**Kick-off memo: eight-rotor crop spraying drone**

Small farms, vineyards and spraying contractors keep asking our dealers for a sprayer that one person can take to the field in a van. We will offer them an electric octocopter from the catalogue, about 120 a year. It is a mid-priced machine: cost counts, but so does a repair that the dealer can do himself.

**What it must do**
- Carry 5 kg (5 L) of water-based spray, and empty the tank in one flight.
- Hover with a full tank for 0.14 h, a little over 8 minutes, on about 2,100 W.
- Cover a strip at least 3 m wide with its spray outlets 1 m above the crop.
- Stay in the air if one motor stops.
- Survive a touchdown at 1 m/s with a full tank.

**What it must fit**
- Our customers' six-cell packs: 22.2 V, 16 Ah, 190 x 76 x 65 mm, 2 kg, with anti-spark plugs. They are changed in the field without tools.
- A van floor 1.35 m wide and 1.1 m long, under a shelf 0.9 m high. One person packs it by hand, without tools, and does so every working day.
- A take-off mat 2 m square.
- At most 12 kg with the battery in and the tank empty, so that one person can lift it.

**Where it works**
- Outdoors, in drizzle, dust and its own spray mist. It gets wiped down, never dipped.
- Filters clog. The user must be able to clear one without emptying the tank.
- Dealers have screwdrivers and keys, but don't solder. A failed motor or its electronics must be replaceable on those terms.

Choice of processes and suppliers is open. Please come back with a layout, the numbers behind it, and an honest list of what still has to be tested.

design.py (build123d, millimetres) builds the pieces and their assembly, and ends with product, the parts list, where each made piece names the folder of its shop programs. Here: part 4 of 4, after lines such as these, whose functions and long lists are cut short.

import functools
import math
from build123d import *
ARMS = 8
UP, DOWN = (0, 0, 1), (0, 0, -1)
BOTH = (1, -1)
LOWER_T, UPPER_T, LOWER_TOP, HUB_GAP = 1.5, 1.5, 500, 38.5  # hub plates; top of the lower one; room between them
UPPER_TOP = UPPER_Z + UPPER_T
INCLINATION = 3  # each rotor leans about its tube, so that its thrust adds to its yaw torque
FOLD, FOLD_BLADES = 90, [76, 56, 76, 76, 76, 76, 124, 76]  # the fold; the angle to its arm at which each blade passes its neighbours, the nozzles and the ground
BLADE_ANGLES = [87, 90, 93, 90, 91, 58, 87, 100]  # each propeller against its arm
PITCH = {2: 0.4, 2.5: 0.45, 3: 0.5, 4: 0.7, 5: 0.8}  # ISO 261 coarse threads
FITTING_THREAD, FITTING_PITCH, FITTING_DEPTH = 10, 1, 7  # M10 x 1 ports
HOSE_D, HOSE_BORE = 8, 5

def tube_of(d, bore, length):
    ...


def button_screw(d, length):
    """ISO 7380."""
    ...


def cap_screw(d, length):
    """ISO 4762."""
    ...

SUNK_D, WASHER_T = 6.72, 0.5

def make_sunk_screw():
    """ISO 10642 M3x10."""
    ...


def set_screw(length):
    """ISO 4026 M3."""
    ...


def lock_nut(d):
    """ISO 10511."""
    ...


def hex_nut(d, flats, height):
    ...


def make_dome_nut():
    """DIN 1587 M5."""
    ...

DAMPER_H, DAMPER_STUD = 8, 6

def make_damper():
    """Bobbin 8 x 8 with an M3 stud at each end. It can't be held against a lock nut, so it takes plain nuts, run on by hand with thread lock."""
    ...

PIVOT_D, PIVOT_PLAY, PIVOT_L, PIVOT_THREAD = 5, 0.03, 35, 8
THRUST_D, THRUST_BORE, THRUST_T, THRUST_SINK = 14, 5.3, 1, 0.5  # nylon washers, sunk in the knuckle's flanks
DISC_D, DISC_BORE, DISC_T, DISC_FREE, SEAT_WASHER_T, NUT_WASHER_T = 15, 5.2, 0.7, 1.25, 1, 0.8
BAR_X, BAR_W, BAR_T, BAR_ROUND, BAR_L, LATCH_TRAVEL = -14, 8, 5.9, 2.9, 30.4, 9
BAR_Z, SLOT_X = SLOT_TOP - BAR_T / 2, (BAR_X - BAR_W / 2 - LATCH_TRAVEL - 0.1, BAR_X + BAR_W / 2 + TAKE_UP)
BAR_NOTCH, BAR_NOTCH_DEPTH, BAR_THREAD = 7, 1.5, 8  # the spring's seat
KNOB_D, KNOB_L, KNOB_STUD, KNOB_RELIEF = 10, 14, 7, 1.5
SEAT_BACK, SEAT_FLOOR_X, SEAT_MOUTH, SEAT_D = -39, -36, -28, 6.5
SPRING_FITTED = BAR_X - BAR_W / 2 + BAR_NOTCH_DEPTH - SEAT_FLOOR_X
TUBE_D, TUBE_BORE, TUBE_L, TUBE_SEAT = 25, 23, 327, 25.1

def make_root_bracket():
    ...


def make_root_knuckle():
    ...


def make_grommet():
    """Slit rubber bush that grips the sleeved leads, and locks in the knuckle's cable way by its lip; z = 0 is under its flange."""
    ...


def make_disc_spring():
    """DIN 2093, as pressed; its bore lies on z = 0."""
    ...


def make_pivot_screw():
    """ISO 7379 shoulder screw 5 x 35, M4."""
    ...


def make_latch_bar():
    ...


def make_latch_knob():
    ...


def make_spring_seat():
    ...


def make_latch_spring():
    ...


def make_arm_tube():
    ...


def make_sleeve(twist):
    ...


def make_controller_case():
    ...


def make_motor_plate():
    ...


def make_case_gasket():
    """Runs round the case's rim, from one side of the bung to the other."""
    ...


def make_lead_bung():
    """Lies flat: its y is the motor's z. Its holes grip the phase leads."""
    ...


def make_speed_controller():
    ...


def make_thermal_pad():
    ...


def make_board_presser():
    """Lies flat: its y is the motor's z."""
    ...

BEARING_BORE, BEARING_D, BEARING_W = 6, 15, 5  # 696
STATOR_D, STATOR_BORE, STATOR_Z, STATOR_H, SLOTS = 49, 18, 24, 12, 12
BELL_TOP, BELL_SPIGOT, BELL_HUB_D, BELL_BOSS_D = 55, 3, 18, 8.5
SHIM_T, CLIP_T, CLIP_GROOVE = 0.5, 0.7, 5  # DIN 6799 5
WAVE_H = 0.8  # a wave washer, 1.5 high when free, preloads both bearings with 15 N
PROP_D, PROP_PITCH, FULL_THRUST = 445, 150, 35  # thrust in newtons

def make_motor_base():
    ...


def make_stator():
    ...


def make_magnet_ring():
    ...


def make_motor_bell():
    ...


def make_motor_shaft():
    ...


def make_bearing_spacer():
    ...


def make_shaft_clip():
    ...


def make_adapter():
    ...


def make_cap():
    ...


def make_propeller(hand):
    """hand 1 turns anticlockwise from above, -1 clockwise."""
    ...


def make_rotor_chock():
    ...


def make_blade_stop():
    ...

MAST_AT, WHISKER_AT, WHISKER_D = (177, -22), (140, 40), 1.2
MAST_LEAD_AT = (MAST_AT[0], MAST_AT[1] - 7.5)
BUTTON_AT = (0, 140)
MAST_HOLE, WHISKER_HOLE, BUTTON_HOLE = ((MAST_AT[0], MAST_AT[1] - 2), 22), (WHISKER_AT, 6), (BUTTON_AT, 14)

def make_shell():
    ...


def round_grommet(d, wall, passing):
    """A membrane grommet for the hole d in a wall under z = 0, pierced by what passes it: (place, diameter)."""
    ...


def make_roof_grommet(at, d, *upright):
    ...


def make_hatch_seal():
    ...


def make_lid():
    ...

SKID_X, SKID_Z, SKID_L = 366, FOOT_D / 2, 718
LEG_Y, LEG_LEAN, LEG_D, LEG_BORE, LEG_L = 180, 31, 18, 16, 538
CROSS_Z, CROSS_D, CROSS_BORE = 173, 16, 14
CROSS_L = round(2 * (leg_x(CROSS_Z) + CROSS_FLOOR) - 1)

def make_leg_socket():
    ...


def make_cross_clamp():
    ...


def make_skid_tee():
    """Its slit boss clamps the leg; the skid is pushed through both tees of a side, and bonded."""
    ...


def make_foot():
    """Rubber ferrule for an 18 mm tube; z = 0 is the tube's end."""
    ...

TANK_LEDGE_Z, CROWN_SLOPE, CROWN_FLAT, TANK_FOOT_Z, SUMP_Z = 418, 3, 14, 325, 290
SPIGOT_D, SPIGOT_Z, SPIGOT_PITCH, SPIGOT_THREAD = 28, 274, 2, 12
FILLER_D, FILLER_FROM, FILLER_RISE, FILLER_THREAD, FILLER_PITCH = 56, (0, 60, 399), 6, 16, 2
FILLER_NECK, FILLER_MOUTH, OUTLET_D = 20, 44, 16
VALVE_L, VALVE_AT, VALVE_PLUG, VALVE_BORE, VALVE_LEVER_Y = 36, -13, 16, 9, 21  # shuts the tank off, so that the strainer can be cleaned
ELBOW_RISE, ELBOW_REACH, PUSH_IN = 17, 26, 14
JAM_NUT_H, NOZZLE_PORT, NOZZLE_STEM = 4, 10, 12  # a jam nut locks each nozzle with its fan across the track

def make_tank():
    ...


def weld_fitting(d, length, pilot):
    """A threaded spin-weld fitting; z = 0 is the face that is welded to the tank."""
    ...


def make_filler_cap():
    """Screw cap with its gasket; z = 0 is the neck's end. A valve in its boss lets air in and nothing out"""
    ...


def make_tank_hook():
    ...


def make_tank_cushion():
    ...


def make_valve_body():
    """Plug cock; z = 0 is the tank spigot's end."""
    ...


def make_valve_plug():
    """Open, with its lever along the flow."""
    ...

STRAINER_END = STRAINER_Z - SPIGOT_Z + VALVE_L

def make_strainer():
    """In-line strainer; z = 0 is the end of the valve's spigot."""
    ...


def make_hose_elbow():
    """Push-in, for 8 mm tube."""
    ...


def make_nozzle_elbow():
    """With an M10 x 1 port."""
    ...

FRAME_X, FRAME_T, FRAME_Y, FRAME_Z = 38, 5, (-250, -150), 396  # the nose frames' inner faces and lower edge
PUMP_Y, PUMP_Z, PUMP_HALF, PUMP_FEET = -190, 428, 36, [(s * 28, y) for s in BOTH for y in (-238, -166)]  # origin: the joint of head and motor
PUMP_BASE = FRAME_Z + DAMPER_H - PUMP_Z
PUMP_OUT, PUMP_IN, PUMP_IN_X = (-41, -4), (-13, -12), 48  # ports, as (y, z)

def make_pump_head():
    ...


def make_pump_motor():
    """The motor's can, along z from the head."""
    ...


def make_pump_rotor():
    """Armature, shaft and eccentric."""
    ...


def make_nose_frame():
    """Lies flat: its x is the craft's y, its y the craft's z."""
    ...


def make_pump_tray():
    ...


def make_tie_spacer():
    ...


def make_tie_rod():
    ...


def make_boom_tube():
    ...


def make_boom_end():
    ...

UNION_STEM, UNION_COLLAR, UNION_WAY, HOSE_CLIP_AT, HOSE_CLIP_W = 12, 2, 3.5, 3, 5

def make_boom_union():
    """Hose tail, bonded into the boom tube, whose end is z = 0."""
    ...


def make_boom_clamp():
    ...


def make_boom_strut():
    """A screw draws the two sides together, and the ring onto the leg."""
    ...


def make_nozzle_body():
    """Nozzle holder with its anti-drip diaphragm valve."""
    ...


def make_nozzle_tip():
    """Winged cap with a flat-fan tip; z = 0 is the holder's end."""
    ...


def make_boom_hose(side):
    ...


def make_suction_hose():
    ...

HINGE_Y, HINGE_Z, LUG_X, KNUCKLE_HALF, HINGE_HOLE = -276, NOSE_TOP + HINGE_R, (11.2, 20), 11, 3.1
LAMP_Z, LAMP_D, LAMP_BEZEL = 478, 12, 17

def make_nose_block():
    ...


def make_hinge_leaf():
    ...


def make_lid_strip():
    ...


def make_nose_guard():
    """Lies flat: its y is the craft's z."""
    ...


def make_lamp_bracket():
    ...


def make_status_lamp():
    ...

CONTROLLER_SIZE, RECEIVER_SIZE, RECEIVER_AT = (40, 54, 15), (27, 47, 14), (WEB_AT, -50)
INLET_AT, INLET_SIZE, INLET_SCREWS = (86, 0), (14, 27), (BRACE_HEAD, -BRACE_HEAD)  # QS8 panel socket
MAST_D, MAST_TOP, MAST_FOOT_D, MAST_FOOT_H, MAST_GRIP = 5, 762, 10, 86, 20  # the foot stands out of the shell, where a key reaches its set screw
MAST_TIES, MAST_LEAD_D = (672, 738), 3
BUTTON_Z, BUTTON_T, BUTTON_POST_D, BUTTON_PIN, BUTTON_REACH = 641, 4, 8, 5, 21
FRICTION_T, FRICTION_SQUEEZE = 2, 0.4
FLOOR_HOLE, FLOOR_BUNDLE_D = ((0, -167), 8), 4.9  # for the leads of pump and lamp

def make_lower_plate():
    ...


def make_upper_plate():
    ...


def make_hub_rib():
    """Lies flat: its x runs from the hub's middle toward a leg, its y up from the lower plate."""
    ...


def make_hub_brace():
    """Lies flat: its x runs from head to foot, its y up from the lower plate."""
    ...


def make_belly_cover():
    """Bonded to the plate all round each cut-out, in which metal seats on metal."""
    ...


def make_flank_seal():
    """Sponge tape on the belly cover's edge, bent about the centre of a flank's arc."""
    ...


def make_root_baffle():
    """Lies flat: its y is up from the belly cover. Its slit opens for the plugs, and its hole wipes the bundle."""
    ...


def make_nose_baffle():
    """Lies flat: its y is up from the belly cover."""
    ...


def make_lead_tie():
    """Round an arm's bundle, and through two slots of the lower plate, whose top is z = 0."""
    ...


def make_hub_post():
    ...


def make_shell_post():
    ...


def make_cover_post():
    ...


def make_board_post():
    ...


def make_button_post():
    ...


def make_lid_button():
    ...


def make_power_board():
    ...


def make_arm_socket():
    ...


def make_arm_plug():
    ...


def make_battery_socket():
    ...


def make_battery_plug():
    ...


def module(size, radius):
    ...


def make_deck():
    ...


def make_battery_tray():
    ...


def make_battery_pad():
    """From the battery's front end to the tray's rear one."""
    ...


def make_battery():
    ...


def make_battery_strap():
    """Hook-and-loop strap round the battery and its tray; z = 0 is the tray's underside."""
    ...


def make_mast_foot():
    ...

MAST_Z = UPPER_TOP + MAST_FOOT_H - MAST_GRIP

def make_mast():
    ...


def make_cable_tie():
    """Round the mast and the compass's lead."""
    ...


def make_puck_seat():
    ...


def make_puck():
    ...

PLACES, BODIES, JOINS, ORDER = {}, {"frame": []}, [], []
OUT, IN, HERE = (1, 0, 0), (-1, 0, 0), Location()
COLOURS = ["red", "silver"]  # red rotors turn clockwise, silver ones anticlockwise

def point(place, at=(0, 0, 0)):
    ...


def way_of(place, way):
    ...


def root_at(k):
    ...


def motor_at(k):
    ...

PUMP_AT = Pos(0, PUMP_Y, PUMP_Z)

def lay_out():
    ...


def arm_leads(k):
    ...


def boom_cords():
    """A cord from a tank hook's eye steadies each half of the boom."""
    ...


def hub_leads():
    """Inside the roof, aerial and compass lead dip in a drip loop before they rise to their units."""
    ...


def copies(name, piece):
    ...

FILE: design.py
def make_product():
    made = lambda folder, material, finish, **more: {"folder": folder, "material": material, "finish": finish, **more}
    bought = lambda name, finish, material, grams, **more: {"bought": name, "finish": finish, "material": material, "grams": grams, **more}
    stainless = lambda size, lock="": {"bought": f"{size} stainless{lock}", "finish": "stainless steel", "material": "stainless steel 304"}
    thread = lambda male, d, pitch, start, end: {"male": male, "d": d, "pitch": pitch, "from": list(start), "to": list(end)}
    alloy, hard_alloy, red, black = "aluminium 6061-T6", "aluminium 7075-T6", "#c0281e anodised aluminium", "#18181a anodised aluminium"
    laminate, weave = "phenolic laminate", "#2c2c2e plastic"
    clear = lambda folder, material=alloy: made(folder, material, "aluminium")
    carbon_tube = lambda d, bore, length, more="": bought(f"carbon fibre tube {d} x {bore}, {length} long{more}", weave, "carbon fibre", round(math.pi / 4 * (d * d - bore * bore) * length * 0.00155))
    motor_kit = "frameless outer-rotor brushless motor 49 x 12, 12 slots, 14 poles, 320 rpm/V, 22.2 V, 630 W peak, sensorless"
    pump_unit = "diaphragm pump with motor and 3.5 bar bypass valve, 12 V 25 W, 2.5 L/min, suppressed"
    valve_unit = "plug valve M28 x 2, 9 mm bore, with EPDM seals"
    fitting = lambda male, start, end: thread(male, FITTING_THREAD, FITTING_PITCH, start, end)
    studs = [thread(True, 3, PITCH[3], (0, 0, DAMPER_H), (0, 0, DAMPER_H + DAMPER_STUD)), thread(True, 3, PITCH[3], (0, 0, 0), (0, 0, -DAMPER_STUD))]
    nozzle_unit = "anti-drip nozzle holder with flat-fan tip 110-015"
    hose_stock = lambda grams: bought("polyurethane hose 8 x 5, 10 bar", "#e8e6da plastic", "TPU", grams, tube=HOSE_D)
    rotors = range(1, ARMS + 1)
    pieces = {
        **{name: made(name.lower().replace(" ", "_"), laminate, weave) for name in ("Battery tray", "Avionics deck", "Nose guard", "Lid strip")},
        **{name: made(name.lower().replace(" ", "_"), "foam", "black foam") for name in ("Battery pad", "Root baffle", "Nose baffle", "Rotor chock", "Blade stop")},
        **{name: made(name.lower().replace(" ", "_"), hard_alloy, black) for name in ("Lower plate", "Upper plate")},
        "Belly cover": made("belly_cover", "PET", "black plastic"),
        **{name: clear(name.lower().replace(" ", "_")) for name in (
            "Root bracket", "Root knuckle", "Controller case", "Motor plate", "Bearing spacer", "Hub post", "Shell post", "Cover post", "Board post", "Button post", "Leg socket",
            "Cross clamp", "Nose block", "Hinge leaf", "Nose frame", "Pump tray", "Tie spacer", "Hub brace", "Tank hook")},
        **{name: made(name.lower().replace(" ", "_"), alloy, black) for name in ("Boom strut", "Boom clamp", "Boom tube", "Boom end", "Mast foot", "Puck seat")},
        "Lid button": made("lid_button", "acetal (POM)", "black plastic"),
        "Skid tee": made("skid_tee", alloy, "#55565a anodised aluminium"),
        "Latch knob": clear("latch_knob"),
        "Latch bar": made("latch_bar", "stainless steel 420", "stainless steel"),
        "Latch spring": made("latch_spring", "stainless steel 304", "stainless steel"),
        "Spring seat": made("spring_seat", "acetal (POM)", "black plastic"),
        "Hub rib": clear("hub_rib", hard_alloy),
        "Motor base": clear("motor_base", hard_alloy),
        "Motor bell": clear("motor_bell", hard_alloy),
        "Motor shaft": made("motor_shaft", "stainless steel 420", "stainless steel"),
        **{f"{name}, {colour}": made(folder, alloy, red if colour == "red" else "aluminium") for colour in COLOURS
           for name, folder in (("Sleeve", f"sleeve_{colour}"), ("Propeller adapter", "propeller_adapter"), ("Propeller cap", "propeller_cap"))},
        "Shell": made("shell", "ASA", "#141416 plastic"),
        "Lid": made("lid", "ASA", "#ff7a00 plastic"),
        "Tank": made("tank", "HDPE", "#1c1412 plastic"),
        "Filler neck": bought("spin-weld tank neck M56 x 2", "black plastic", "HDPE", 15, threads=[thread(True, FILLER_D, FILLER_PITCH, (0, 0, FILLER_NECK), (0, 0, 0))]),
        "Tank outlet": bought("spin-weld tank outlet M28 x 2", "black plastic", "HDPE", 5, threads=[thread(True, SPIGOT_D, SPIGOT_PITCH, (0, 0, SUMP_Z - SPIGOT_Z), (0, 0, 0))]),
        "Lamp bracket": made("lamp_bracket", "aluminium 5052-H32", black),
        "Thermal pad": made("thermal_pad", "silicone", "grey rubber"),
        "Board presser": made("board_presser", "rubber EPDM", "black rubber"),
        "Lead bung": made("lead_bung", "rubber EPDM", "black rubber"),
        "Case gasket": made("case_gasket", "silicone", "grey rubber"),
        "Speed controller": made("speed_controller", "FR4", "green"),
        "Power board": made("power_board", "FR4", "green"),
        **{name: stainless(f"{standard} {name.split()[-1]}", " with nylon patch" * ("screw" in start.lower())) for name in PLACES
           for start, standard in (("Screw M", "ISO7380"), ("Cap screw M", "ISO4762"), ("Countersunk screw M", "ISO10642"), ("Set screw M", "ISO4026"), ("Lock nut M", "ISO10511"), ("Washer M", "ISO7089")) if name.startswith(start)},
        "Hinge screw": stainless("ISO4762 M3x45"),
        "Tie rod": stainless(f"ROD M5x{2 * (FRAME_X + FRAME_T + 5)}", " with thread lock"),
        "Dome nut": stainless("DIN1587 M5"),
        "Nut M3": stainless("ISO4032 M3", " with thread lock"),
        "Friction washer": bought("rubber washer 5 x 8 x 2", "black rubber", "rubber EPDM", 0.1),
        "Shaft clip": {"bought": "DIN6799 5", "finish": "stainless steel", "material": "stainless steel 420"},
        "Bearing outer ring": {"bought": "BEARING 696"},  # stainless, with rubber seals
        "Bearing inner ring": {"bought": "BEARING 696"},
        "Bearing shim": bought("shim ring 6 x 8.5 x 0.5", "stainless steel", "stainless steel 304", 0.1),
        "Wave washer": bought("wave spring washer 6.1 x 8.5, 1.5 free, 15 N at 0.8", "stainless steel", "stainless steel 304", 0.05),
        "Thrust washer": bought("nylon washer 5.3 x 14 x 1", "white plastic", "PA6", 0.15),
        "Disc spring": bought(f"disc spring DIN 2093 {DISC_D} x {DISC_BORE} x {DISC_T}, {DISC_FREE} free", "stainless steel", "stainless spring steel 301", 0.86),
        "Pivot screw": bought("shoulder screw ISO 7379 5 x 35 M4", "stainless steel", "stainless steel 304", 8, threads=[thread(True, 4, PITCH[4], (0, 0, -PIVOT_L), (0, 0, -PIVOT_L - PIVOT_THREAD))]),
        "Stator": bought(motor_kit, "copper", "electrical steel M270-35A", 95),
        "Magnet ring": bought(motor_kit, "blackened steel", "steel", 65),
        "Propeller, clockwise": bought("carbon propeller 17.5 x 6 in, CW", "#3c3c3e plastic", "carbon fibre", 34),
        "Propeller, anticlockwise": bought("carbon propeller 17.5 x 6 in, CCW", "#3c3c3e plastic", "carbon fibre", 34),
        "Arm tube": carbon_tube(TUBE_D, TUBE_BORE, TUBE_L, ", roll-wrapped, cut and drilled"),
        "Leg": carbon_tube(LEG_D, LEG_BORE, LEG_L),
        "Skid": carbon_tube(LEG_D, LEG_BORE, SKID_L),
        "Cross tube": carbon_tube(CROSS_D, CROSS_BORE, CROSS_L),
        "Mast": bought(f"carbon fibre rod {MAST_D}, {MAST_TOP - MAST_Z:g} long, with a flat", weave, "carbon fibre", round(math.pi / 4 * MAST_D ** 2 * (MAST_TOP - MAST_Z) * 0.00155)),
        "Cable tie": bought("cable tie 2.5 mm, UV-proof", "black plastic", "PA6", 0.1),
        "Lead tie": bought("releasable cable tie 4.8 mm", "black plastic", "PA6", 0.6),
        **{name: bought(f"membrane grommet for a {d} mm hole", "black rubber", "rubber EPDM", grams) for name, (at, d), grams in (
            ("Mast grommet", MAST_HOLE, 1.4), ("Aerial grommet", WHISKER_HOLE, 0.2), ("Button grommet", BUTTON_HOLE, 0.6), ("Floor grommet", FLOOR_HOLE, 0.3))},
        "Flank seal": bought("self-adhesive EPDM sponge tape 4 x 4", "black foam", "foam", 0.2),
        "Hatch seal": bought("self-adhesive EPDM sponge tape 5 x 3", "black foam", "foam", 2),
        "Foot": bought("rubber ferrule for 18 mm tube", "black rubber", "rubber EPDM", 20),
        "Cable grommet": bought("slit oval strain-relief grommet for an 18 x 11 hole and a 7.5 cable", "black rubber", "rubber EPDM", 0.9),
        "Damper": bought("rubber bobbin 8 x 8, two studs M3 x 6", "black rubber", "rubber NR", 1.5, threads=studs),
        "Gel damper": bought("silicone gel bobbin 8 x 8, 0.7 N/mm, two studs M3 x 6", "grey rubber", "silicone", 1.5, threads=studs),  # 31 Hz up and down, 17 Hz sideways; the rotors turn at 65 to 92 Hz
        "Tank cushion": bought("self-adhesive pad of cellular polyurethane 12 x 20 x 12, 40 N at 25%", "black foam", "foam", 1),
        "Filler cap": bought("vented tank cap M56 x 2 with EPDM gasket and air inlet", "black plastic", "PP", 23, threads=[thread(False, FILLER_D, FILLER_PITCH, (0, 0, 0), (0, 0, -FILLER_THREAD))]),
        "Strainer": bought("in-line strainer, 80 mesh, with EPDM gasket", "#e8e6da plastic", "PP", 32, threads=[
            thread(False, SPIGOT_D, SPIGOT_PITCH, (0, 0, 0), (0, 0, SPIGOT_THREAD)), fitting(False, (0, 0, STRAINER_END), (0, 0, STRAINER_END + 8))]),
        "Valve body": bought(valve_unit, "black plastic", "PP", 20, threads=[
            thread(False, SPIGOT_D, SPIGOT_PITCH, (0, 0, 0), (0, 0, SPIGOT_THREAD)), thread(True, SPIGOT_D, SPIGOT_PITCH, (0, 0, SPIGOT_THREAD - VALVE_L), (0, 0, -VALVE_L))]),
        "Valve plug": bought(valve_unit, "black plastic", "PP", 6),
        "Nozzle elbow": bought("elbow M10 x 1, male and female, with seals", "#e8e6da plastic", "acetal (POM)", 8, threads=[
            fitting(True, (0, 0, 0), (0, 0, -FITTING_DEPTH)), fitting(False, (ELBOW_REACH - JAM_NUT_H, 0, ELBOW_RISE), (ELBOW_REACH - JAM_NUT_H - NOZZLE_PORT, 0, ELBOW_RISE))]),
        "Jam nut": bought("jam nut M10 x 1 with sealing ring", "black plastic", "acetal (POM)", 0.5, threads=[fitting(False, (0, 0, 0), (0, 0, JAM_NUT_H))]),
        "Hose elbow": bought("push-in elbow M10 x 1 to 8 mm, with seals", "#e8e6da plastic", "acetal (POM)", 8, threads=[fitting(True, (0, 0, 0), (0, 0, -FITTING_DEPTH))]),
        "Boom union": bought("barbed hose tail for 5 mm hose, with a plain 8 mm stem", "aluminium", alloy, 2),
        "Hose clip": bought("stepless crimp ring for 8 mm hose", "stainless steel", "stainless steel 304", 0.6),
        "Suction hose": hose_stock(17), "Right hose": hose_stock(13), "Left hose": hose_stock(13),
        "Nozzle holder": bought(nozzle_unit, "black plastic", "PP", 42, threads=[fitting(True, (0, 0, -2), (0, 0, NOZZLE_STEM))]),
        "Nozzle tip": bought(nozzle_unit, "black plastic", "acetal (POM)", 12),
        "Pump head": bought(pump_unit, "#b4531e plastic", "PA6-GF30", 110, threads=[
            *[fitting(False, (s * PUMP_HALF, *PUMP_OUT), (s * (PUMP_HALF - FITTING_DEPTH - 1), *PUMP_OUT)) for s in BOTH],
            *[thread(False, 3, PITCH[3], (x, y - PUMP_Y, PUMP_BASE), (x, y - PUMP_Y, PUMP_BASE + 7)) for x, y in PUMP_FEET]]),
        "Pump motor": bought(pump_unit, "zinc steel", "steel", 85),
        "Pump rotor": bought(pump_unit, "copper", "steel", 55),
        "Status lamp": bought("status lamp, LED 12 V 0.3 W, M12 panel mount", "chrome", "brass", 9, threads=[thread(True, LAMP_D, 1, (0, 0, 0), (0, 0, -16))]),
        "Lamp nut": bought("panel nut M12 x 1", "chrome", "brass", 1.4, threads=[thread(False, LAMP_D, 1, (0, 0, 0), (0, 0, 3))]),
        "Arm socket": bought("XT60 board socket, 60 A", "#e0b400 plastic", "PA6", 4),
        "Arm plug": bought("XT60 lead plug, 60 A", "#e0b400 plastic", "PA6", 4),
        "Battery socket": bought("QS8 panel socket, 120 A, 300 A briefly", "black plastic", "PA6", 20),
        "Battery plug": bought("QS8-S anti-spark lead plug, 120 A, 300 A briefly", "black plastic", "PA6", 20),
        "Battery": bought("lithium polymer battery 6S 22.2 V 16 Ah 15 C, with protection and thermistor", "#30343c plastic", "lithium polymer", 2000),
        "Battery strap": bought("hook-and-loop battery strap 20 mm", "black fabric", "fabric", 7),
        "Flight controller": bought("flight controller with gyros, accelerometers and barometer, 5 V 3 W", "#55565a plastic", "ABS", 60),
        "Radio receiver": bought("radio receiver 2.4 GHz, 5 V 0.5 W", "black plastic", "ABS", 14),
        "Satellite compass": bought("GNSS receiver and compass, 5 V 0.5 W", "white plastic", "ASA", 38),
    }
    pieces["Latch knob"]["threads"] = [thread(True, 3, PITCH[3], (0, 0, -KNOB_RELIEF), (0, 0, -KNOB_STUD))]
    pieces["Latch bar"]["threads"] = [thread(False, 3, PITCH[3], (0, s * BAR_L / 2, 0), (0, s * (BAR_L / 2 - BAR_THREAD), 0)) for s in BOTH]
    joints, stops, springs = [], [], []
    parked = {f"rotor {n}": folded - drawn for n, folded, drawn in zip(rotors, FOLD_BLADES, BLADE_ANGLES)}
    for k, n in enumerate(rotors):
        root, bar, knuckle, bracket = root_at(k), f"Latch bar-{n}", f"Root knuckle-{n}", f"Root bracket-{n}"
        joints += [
            {"name": f"latch {n}", "type": "slide", "on": "frame", "moves": f"latch {n}", "at": point(root, (BAR_X, 0, BAR_Z)), "axis": way_of(root, IN), "range": [0, LATCH_TRAVEL]},
            {"name": f"fold {n}", "type": "hinge", "on": "frame", "moves": f"arm {n}", "at": point(root), "axis": way_of(root, (0, 1, 0)), "range": [0, FOLD],
             "after": {f"latch {n}": LATCH_TRAVEL, f"rotor {n}": parked[f"rotor {n}"]}, "holds_by": [bar, knuckle]},
            {"name": f"rotor {n}", "type": "hinge", "on": f"arm {n}", "moves": f"rotor {n}", "at": point(motor_at(k), (0, 0, STATOR_Z)), "axis": way_of(motor_at(k), UP)}]
        stops += [{"joint": f"latch {n}", "at": at, "between": [bar, other]} for at, other in ((0, knuckle), (LATCH_TRAVEL, bracket))]
        stops += [{"joint": f"fold {n}", "at": at, "between": [knuckle, bracket]} for at in (0, FOLD)]
        springs.append({"copy": f"Latch spring-{n}", "from": ["frame", point(root, (SEAT_FLOOR_X, 0, BAR_Z))], "to": [f"latch {n}", point(root, (SEAT_FLOOR_X + SPRING_FITTED, 0, BAR_Z))]})
    joints += [
        {"name": "pump", "type": "hinge", "on": "frame", "moves": "pump", "at": point(PUMP_AT), "axis": [0, 1, 0]},
        {"name": "valve", "type": "hinge", "on": "frame", "moves": "valve", "at": [0, 0, SPIGOT_Z + VALVE_AT], "axis": [0, 1, 0], "holds_by": ["Valve body-1", "Valve plug-1"]},
        {"name": "button", "type": "hinge", "on": "frame", "moves": "button", "at": [*BUTTON_AT, BUTTON_Z], "axis": UP, "holds_by": ["Friction washer-1", "Lid button-1"]},
        {"name": "lid", "type": "hinge", "on": "frame", "moves": "lid", "at": [0, HINGE_Y, HINGE_Z], "axis": OUT, "range": [0, 90], "after": {"button": 180}, "holds_by": ["Lid button-1", "Lid-1"]}]
    stops += [{"joint": "lid", "at": at, "between": ["Hinge leaf-1", "Nose block-1"]} for at in (0, 90)]
    every = lambda joint, value: {f"{joint} {n}": value for n in rotors}
    spin_to = lambda turns: {**{f"rotor {n}": 360 * turns * (-1) ** n for n in rotors}, "pump": 360 * turns}
    return {
        "name": "Octocopter crop spraying drone",
        "yearly": 120,
        "pieces": pieces,
        "bodies": BODIES,
        "joins": JOINS,
        "joints": joints,
        "stops": stops,
        "springs": springs,
        "drives": [*[{"joint": f"rotor {n}", "by": [f"Stator-{n}", f"Magnet ring-{n}"], "rated": 0.6, "peak": 0.9, "speed": 33000} for n in rotors],
                   {"joint": "pump", "by": ["Pump motor-1", "Pump rotor-1"], "rated": 0.05, "peak": 0.12, "speed": 18000}],
        "tools": [{"on": "Tank-1", "at": [0, 0, 372], "payload_kg": 5}],
        "balances": True,
        # Rails. 22.2 V from the battery through its anti-spark plug, which is the isolator and rated at 120 A: by the cautious estimate 140 A in hover, to be tested for heat, 230 A briefly, on 8 AWG to the power board.
        # The pack's own protection guards that rail.
        # 22.2 V to each speed controller, behind a 40 A fuse, so that a shorted arm leaves seven flying: XT60 plug, 14 AWG, 17 A in hover, 30 A at peak, to which its shunt
        # and thermistor let it limit itself; three 16 AWG phase leads to its stator; one signal lead with a keyed plug on the power board.
        # 12 V 5 A from the power board's converter: the pump, 2.1 A running and 5 A starting, behind a slow 3 A fuse, switched by a transistor with a flyback diode,
        # on two 20 AWG leads; and the status lamp, behind a 0.25 A fuse. Pulsing the pump sets the dose; its bypass valve holds 3.5 bar, at which the nozzles pass 1.26 L/min.
        # 5 V 2 A from a second converter, behind a 1.5 A fuse: the flight controller alone, whose lead also carries the eight throttles, the pump's pulse and the volts and amps.
        # The flight controller feeds and reads the radio receiver and the satellite compass. The radio disarms motors and pump; there is no brake, encoder or stop button.
        "cables": [*[c for k in range(ARMS) for c in arm_leads(k)], *hub_leads(), *boom_cords()],
        "order": ORDER,
        "show": [{"move": {**every("latch", LATCH_TRAVEL), **parked}, "seconds": 0.4}, {"move": every("fold", FOLD), "seconds": 1.1}, {"move": every("fold", 0), "seconds": 1.1},
                 {"move": every("latch", 0), "seconds": 0.3}, {"move": spin_to(1), "seconds": 1}, {"move": spin_to(7), "seconds": 2.5, "steady": True}],
        "spec": {"grams": 9200,  # dry, with the battery: the estimated 14.2 kg at take-off less 5 kg of liquid
                 "volts": 22.2, "watts": 2100, "run_hours": 0.14, "use": "outdoor",  # the memo's hover with a full tank; the cautious estimate is 3,100 W and 6 minutes
                 "loads": [{"on": "Motor plate-1", "newtons": FULL_THRUST, "way": way_of(motor_at(0), UP), "at": point(motor_at(0))},
                           {"on": "Tank-1", "newtons": 1000, "way": DOWN, "at": [0, 0, TANK_LEDGE_Z]},  # a full tank, set down at 1 m/s
                           {"on": "Battery socket-1", "newtons": 80, "way": DOWN, "at": [*INLET_AT, UPPER_TOP]}],
                 "flows": [{"of": "water", "bar": 0, "in": [0, 0, SUMP_Z + 20], "out": point(PUMP_AT, (PUMP_HALF - 6, *PUMP_IN)), "open": {"valve": 0}, "shut": {"valve": 90}, "bore": 3},
                           *[{"of": "water", "bar": 3.5, "in": point(PUMP_AT, (0, *PUMP_OUT)), "out": point(tip, (0, 0, -10)), "bore": 3} for tip in PLACES["Nozzle tip"]]]},
    }


if __name__ == "__main__":
    lay_out()
    adapter, cap = make_adapter(), make_cap()
    assembly = Compound(children=[
        *copies("Lower plate", make_lower_plate()),  # Lower plate
        *copies("Upper plate", make_upper_plate()),  # Upper plate
        *copies("Hub rib", make_hub_rib()),  # Hub rib
        *copies("Hub brace", make_hub_brace()),  # Hub brace
        *copies("Belly cover", make_belly_cover()),  # Belly cover
        *copies("Flank seal", make_flank_seal()),  # Flank seal
        *copies("Root baffle", make_root_baffle()),  # Root baffle
        *copies("Nose baffle", make_nose_baffle()),  # Nose baffle
        *copies("Floor grommet", round_grommet(FLOOR_HOLE[1], LOWER_T, [(HERE, FLOOR_BUNDLE_D)])),  # Floor grommet
        *copies("Lead tie", make_lead_tie()),  # Lead tie
        *copies("Rotor chock", make_rotor_chock()),  # Rotor chock
        *copies("Blade stop", make_blade_stop()),  # Blade stop
        *copies("Hub post", make_hub_post()),  # Hub post
        *copies("Board post", make_board_post()),  # Board post
        *copies("Shell post", make_shell_post()),  # Shell post
        *copies("Cover post", make_cover_post()),  # Cover post
        *copies("Button post", make_button_post()),  # Button post
        *copies("Shell", make_shell()),  # Shell
        *copies("Mast grommet", make_roof_grommet(*MAST_HOLE, (MAST_AT, MAST_FOOT_D), (MAST_LEAD_AT, MAST_LEAD_D))),  # Mast grommet
        *copies("Aerial grommet", make_roof_grommet(*WHISKER_HOLE, (WHISKER_AT, WHISKER_D))),  # Aerial grommet
        *copies("Button grommet", make_roof_grommet(*BUTTON_HOLE, (BUTTON_AT, BUTTON_POST_D))),  # Button grommet
        *copies("Lid", make_lid()),  # Lid
        *copies("Hatch seal", make_hatch_seal()),  # Hatch seal
        *copies("Lid strip", make_lid_strip()),  # Lid strip
        *copies("Hinge leaf", make_hinge_leaf()),  # Hinge leaf
        *copies("Lid button", make_lid_button()),  # Lid button
        *copies("Nose block", make_nose_block()),  # Nose block
        *copies("Nose guard", make_nose_guard()),  # Nose guard
        *copies("Root bracket", make_root_bracket()),  # Root bracket
        *copies("Root knuckle", make_root_knuckle()),  # Root knuckle
        *copies("Cable grommet", make_grommet()),  # Cable grommet
        *copies("Pivot screw", make_pivot_screw()),  # Pivot screw
        *copies("Disc spring", make_disc_spring()),  # Disc spring
        *copies("Thrust washer", tube_of(THRUST_D, THRUST_BORE, THRUST_T)),  # Thrust washer
        *copies("Latch bar", make_latch_bar()),  # Latch bar
        *copies("Latch knob", make_latch_knob()),  # Latch knob
        *copies("Latch spring", make_latch_spring()),  # Latch spring
        *copies("Spring seat", make_spring_seat()),  # Spring seat
        *copies("Arm tube", make_arm_tube()),  # Arm tube
        *copies("Sleeve, red", make_sleeve(-INCLINATION)),  # Sleeve, red
        *copies("Sleeve, silver", make_sleeve(INCLINATION)),  # Sleeve, silver
        *copies("Controller case", make_controller_case()),  # Controller case
        *copies("Motor plate", make_motor_plate()),  # Motor plate
        *copies("Speed controller", make_speed_controller()),  # Speed controller
        *copies("Thermal pad", make_thermal_pad()),  # Thermal pad
        *copies("Board presser", make_board_presser()),  # Board presser
        *copies("Case gasket", make_case_gasket()),  # Case gasket
        *copies("Lead bung", make_lead_bung()),  # Lead bung
        *copies("Motor base", make_motor_base()),  # Motor base
        *copies("Stator", make_stator()),  # Stator
        *copies("Bearing outer ring", tube_of(BEARING_D, 9.4, BEARING_W)),  # Bearing outer ring
        *copies("Bearing inner ring", tube_of(8.9, BEARING_BORE, BEARING_W)),  # Bearing inner ring
        *copies("Bearing spacer", make_bearing_spacer()),  # Bearing spacer
        *copies("Bearing shim", tube_of(BELL_BOSS_D, BEARING_BORE + 0.1, SHIM_T)),  # Bearing shim
        *copies("Wave washer", tube_of(BELL_BOSS_D, BEARING_BORE + 0.1, WAVE_H)),  # Wave washer
        *copies("Motor shaft", make_motor_shaft()),  # Motor shaft
        *copies("Shaft clip", make_shaft_clip()),  # Shaft clip
        *copies("Motor bell", make_motor_bell()),  # Motor bell
        *copies("Magnet ring", make_magnet_ring()),  # Magnet ring
        *copies("Propeller adapter, red", adapter),  # Propeller adapter, red
        *copies("Propeller adapter, silver", adapter),  # Propeller adapter, silver
        *copies("Propeller cap, red", cap),  # Propeller cap, red
        *copies("Propeller cap, silver", cap),  # Propeller cap, silver
        *copies("Propeller, clockwise", make_propeller(-1)),  # Propeller, clockwise
        *copies("Propeller, anticlockwise", make_propeller(1)),  # Propeller, anticlockwise
        *copies("Leg socket", make_leg_socket()),  # Leg socket
        *copies("Leg", tube_of(LEG_D, LEG_BORE, LEG_L)),  # Leg
        *copies("Cross clamp", make_cross_clamp()),  # Cross clamp
        *copies("Cross tube", tube_of(CROSS_D, CROSS_BORE, CROSS_L)),  # Cross tube
        *copies("Skid tee", make_skid_tee()),  # Skid tee
        *copies("Skid", tube_of(LEG_D, LEG_BORE, SKID_L)),  # Skid
        *copies("Foot", make_foot()),  # Foot
        *copies("Tank", make_tank()),  # Tank
        *copies("Filler neck", weld_fitting(FILLER_D, FILLER_NECK, FILLER_MOUTH)),  # Filler neck
        *copies("Tank outlet", weld_fitting(SPIGOT_D, SUMP_Z - SPIGOT_Z, OUTLET_D)),  # Tank outlet
        *copies("Tank hook", make_tank_hook()),  # Tank hook
        *copies("Tank cushion", make_tank_cushion()),  # Tank cushion
        *copies("Filler cap", make_filler_cap()),  # Filler cap
        *copies("Valve body", make_valve_body()),  # Valve body
        *copies("Valve plug", make_valve_plug()),  # Valve plug
        *copies("Strainer", make_strainer()),  # Strainer
        *copies("Hose elbow", make_hose_elbow()),  # Hose elbow
        *copies("Suction hose", make_suction_hose()),  # Suction hose
        *copies("Right hose", make_boom_hose(1)),  # Right hose
        *copies("Left hose", make_boom_hose(-1)),  # Left hose
        *copies("Nose frame", make_nose_frame()),  # Nose frame
        *copies("Tie spacer", make_tie_spacer()),  # Tie spacer
        *copies("Tie rod", make_tie_rod()),  # Tie rod
        *copies("Dome nut", make_dome_nut()),  # Dome nut
        *copies("Pump tray", make_pump_tray()),  # Pump tray
        *copies("Pump head", make_pump_head()),  # Pump head
        *copies("Pump motor", make_pump_motor()),  # Pump motor
        *copies("Pump rotor", make_pump_rotor()),  # Pump rotor
        *copies("Damper", make_damper()),  # Damper
        *copies("Gel damper", make_damper()),  # Gel damper
        *copies("Lamp bracket", make_lamp_bracket()),  # Lamp bracket
        *copies("Status lamp", make_status_lamp()),  # Status lamp
        *copies("Lamp nut", hex_nut(LAMP_D, 14, 3)),  # Lamp nut
        *copies("Boom strut", make_boom_strut()),  # Boom strut
        *copies("Boom clamp", make_boom_clamp()),  # Boom clamp
        *copies("Boom tube", make_boom_tube()),  # Boom tube
        *copies("Boom union", make_boom_union()),  # Boom union
        *copies("Hose clip", tube_of(HOSE_D + 1, HOSE_D, HOSE_CLIP_W)),  # Hose clip
        *copies("Boom end", make_boom_end()),  # Boom end
        *copies("Nozzle elbow", make_nozzle_elbow()),  # Nozzle elbow
        *copies("Jam nut", hex_nut(FITTING_THREAD, 14, JAM_NUT_H)),  # Jam nut
        *copies("Nozzle holder", make_nozzle_body()),  # Nozzle holder
        *copies("Nozzle tip", make_nozzle_tip()),  # Nozzle tip
        *copies("Power board", make_power_board()),  # Power board
        *copies("Arm socket", make_arm_socket()),  # Arm socket
        *copies("Arm plug", make_arm_plug()),  # Arm plug
        *copies("Battery socket", make_battery_socket()),  # Battery socket
        *copies("Battery plug", make_battery_plug()),  # Battery plug
        *copies("Battery tray", make_battery_tray()),  # Battery tray
        *copies("Battery pad", make_battery_pad()),  # Battery pad
        *copies("Battery", make_battery()),  # Battery
        *copies("Battery strap", make_battery_strap()),  # Battery strap
        *copies("Avionics deck", make_deck()),  # Avionics deck
        *copies("Flight controller", module(CONTROLLER_SIZE, 4)),  # Flight controller
        *copies("Radio receiver", module(RECEIVER_SIZE, 2)),  # Radio receiver
        *copies("Mast foot", make_mast_foot()),  # Mast foot
        *copies("Mast", make_mast()),  # Mast
        *copies("Cable tie", make_cable_tie()),  # Cable tie
        *copies("Puck seat", make_puck_seat()),  # Puck seat
        *copies("Satellite compass", make_puck()),  # Satellite compass
        *copies("Screw M2.5x5", button_screw(2.5, 5)),  # Screw M2.5x5
        *copies("Screw M3x6", button_screw(3, 6)),  # Screw M3x6
        *copies("Screw M3x8", button_screw(3, 8)),  # Screw M3x8
        *copies("Screw M3x10", button_screw(3, 10)),  # Screw M3x10
        *copies("Screw M3x12", button_screw(3, 12)),  # Screw M3x12
        *copies("Countersunk screw M3x10", make_sunk_screw()),  # Countersunk screw M3x10
        *copies("Cap screw M2x3", cap_screw(2, 3)),  # Cap screw M2x3
        *copies("Cap screw M3x10", cap_screw(3, 10)),  # Cap screw M3x10
        *copies("Cap screw M3x12", cap_screw(3, 12)),  # Cap screw M3x12
        *copies("Cap screw M3x16", cap_screw(3, 16)),  # Cap screw M3x16
        *copies("Cap screw M3x20", cap_screw(3, 20)),  # Cap screw M3x20
        *copies("Cap screw M3x30", cap_screw(3, 30)),  # Cap screw M3x30
        *copies("Hinge screw", cap_screw(3, 45)),  # Hinge screw
        *copies("Set screw M3x4", set_screw(4)),  # Set screw M3x4
        *copies("Set screw M3x8", set_screw(8)),  # Set screw M3x8
        *copies("Lock nut M3", lock_nut(3)),  # Lock nut M3
        *copies("Nut M3", hex_nut(3, 5.5, 2.4)),  # Nut M3
        *copies("Lock nut M4", lock_nut(4)),  # Lock nut M4
        *copies("Washer M3", tube_of(7, 3.2, WASHER_T)),  # Washer M3
        *copies("Washer M4", tube_of(9, 4.3, NUT_WASHER_T)),  # Washer M4
        *copies("Washer M5", tube_of(10, 5.3, SEAT_WASHER_T)),  # Washer M5
        *copies("Friction washer", tube_of(BUTTON_POST_D, BUTTON_PIN, FRICTION_T)),  # Friction washer
    ])
    product = make_product()
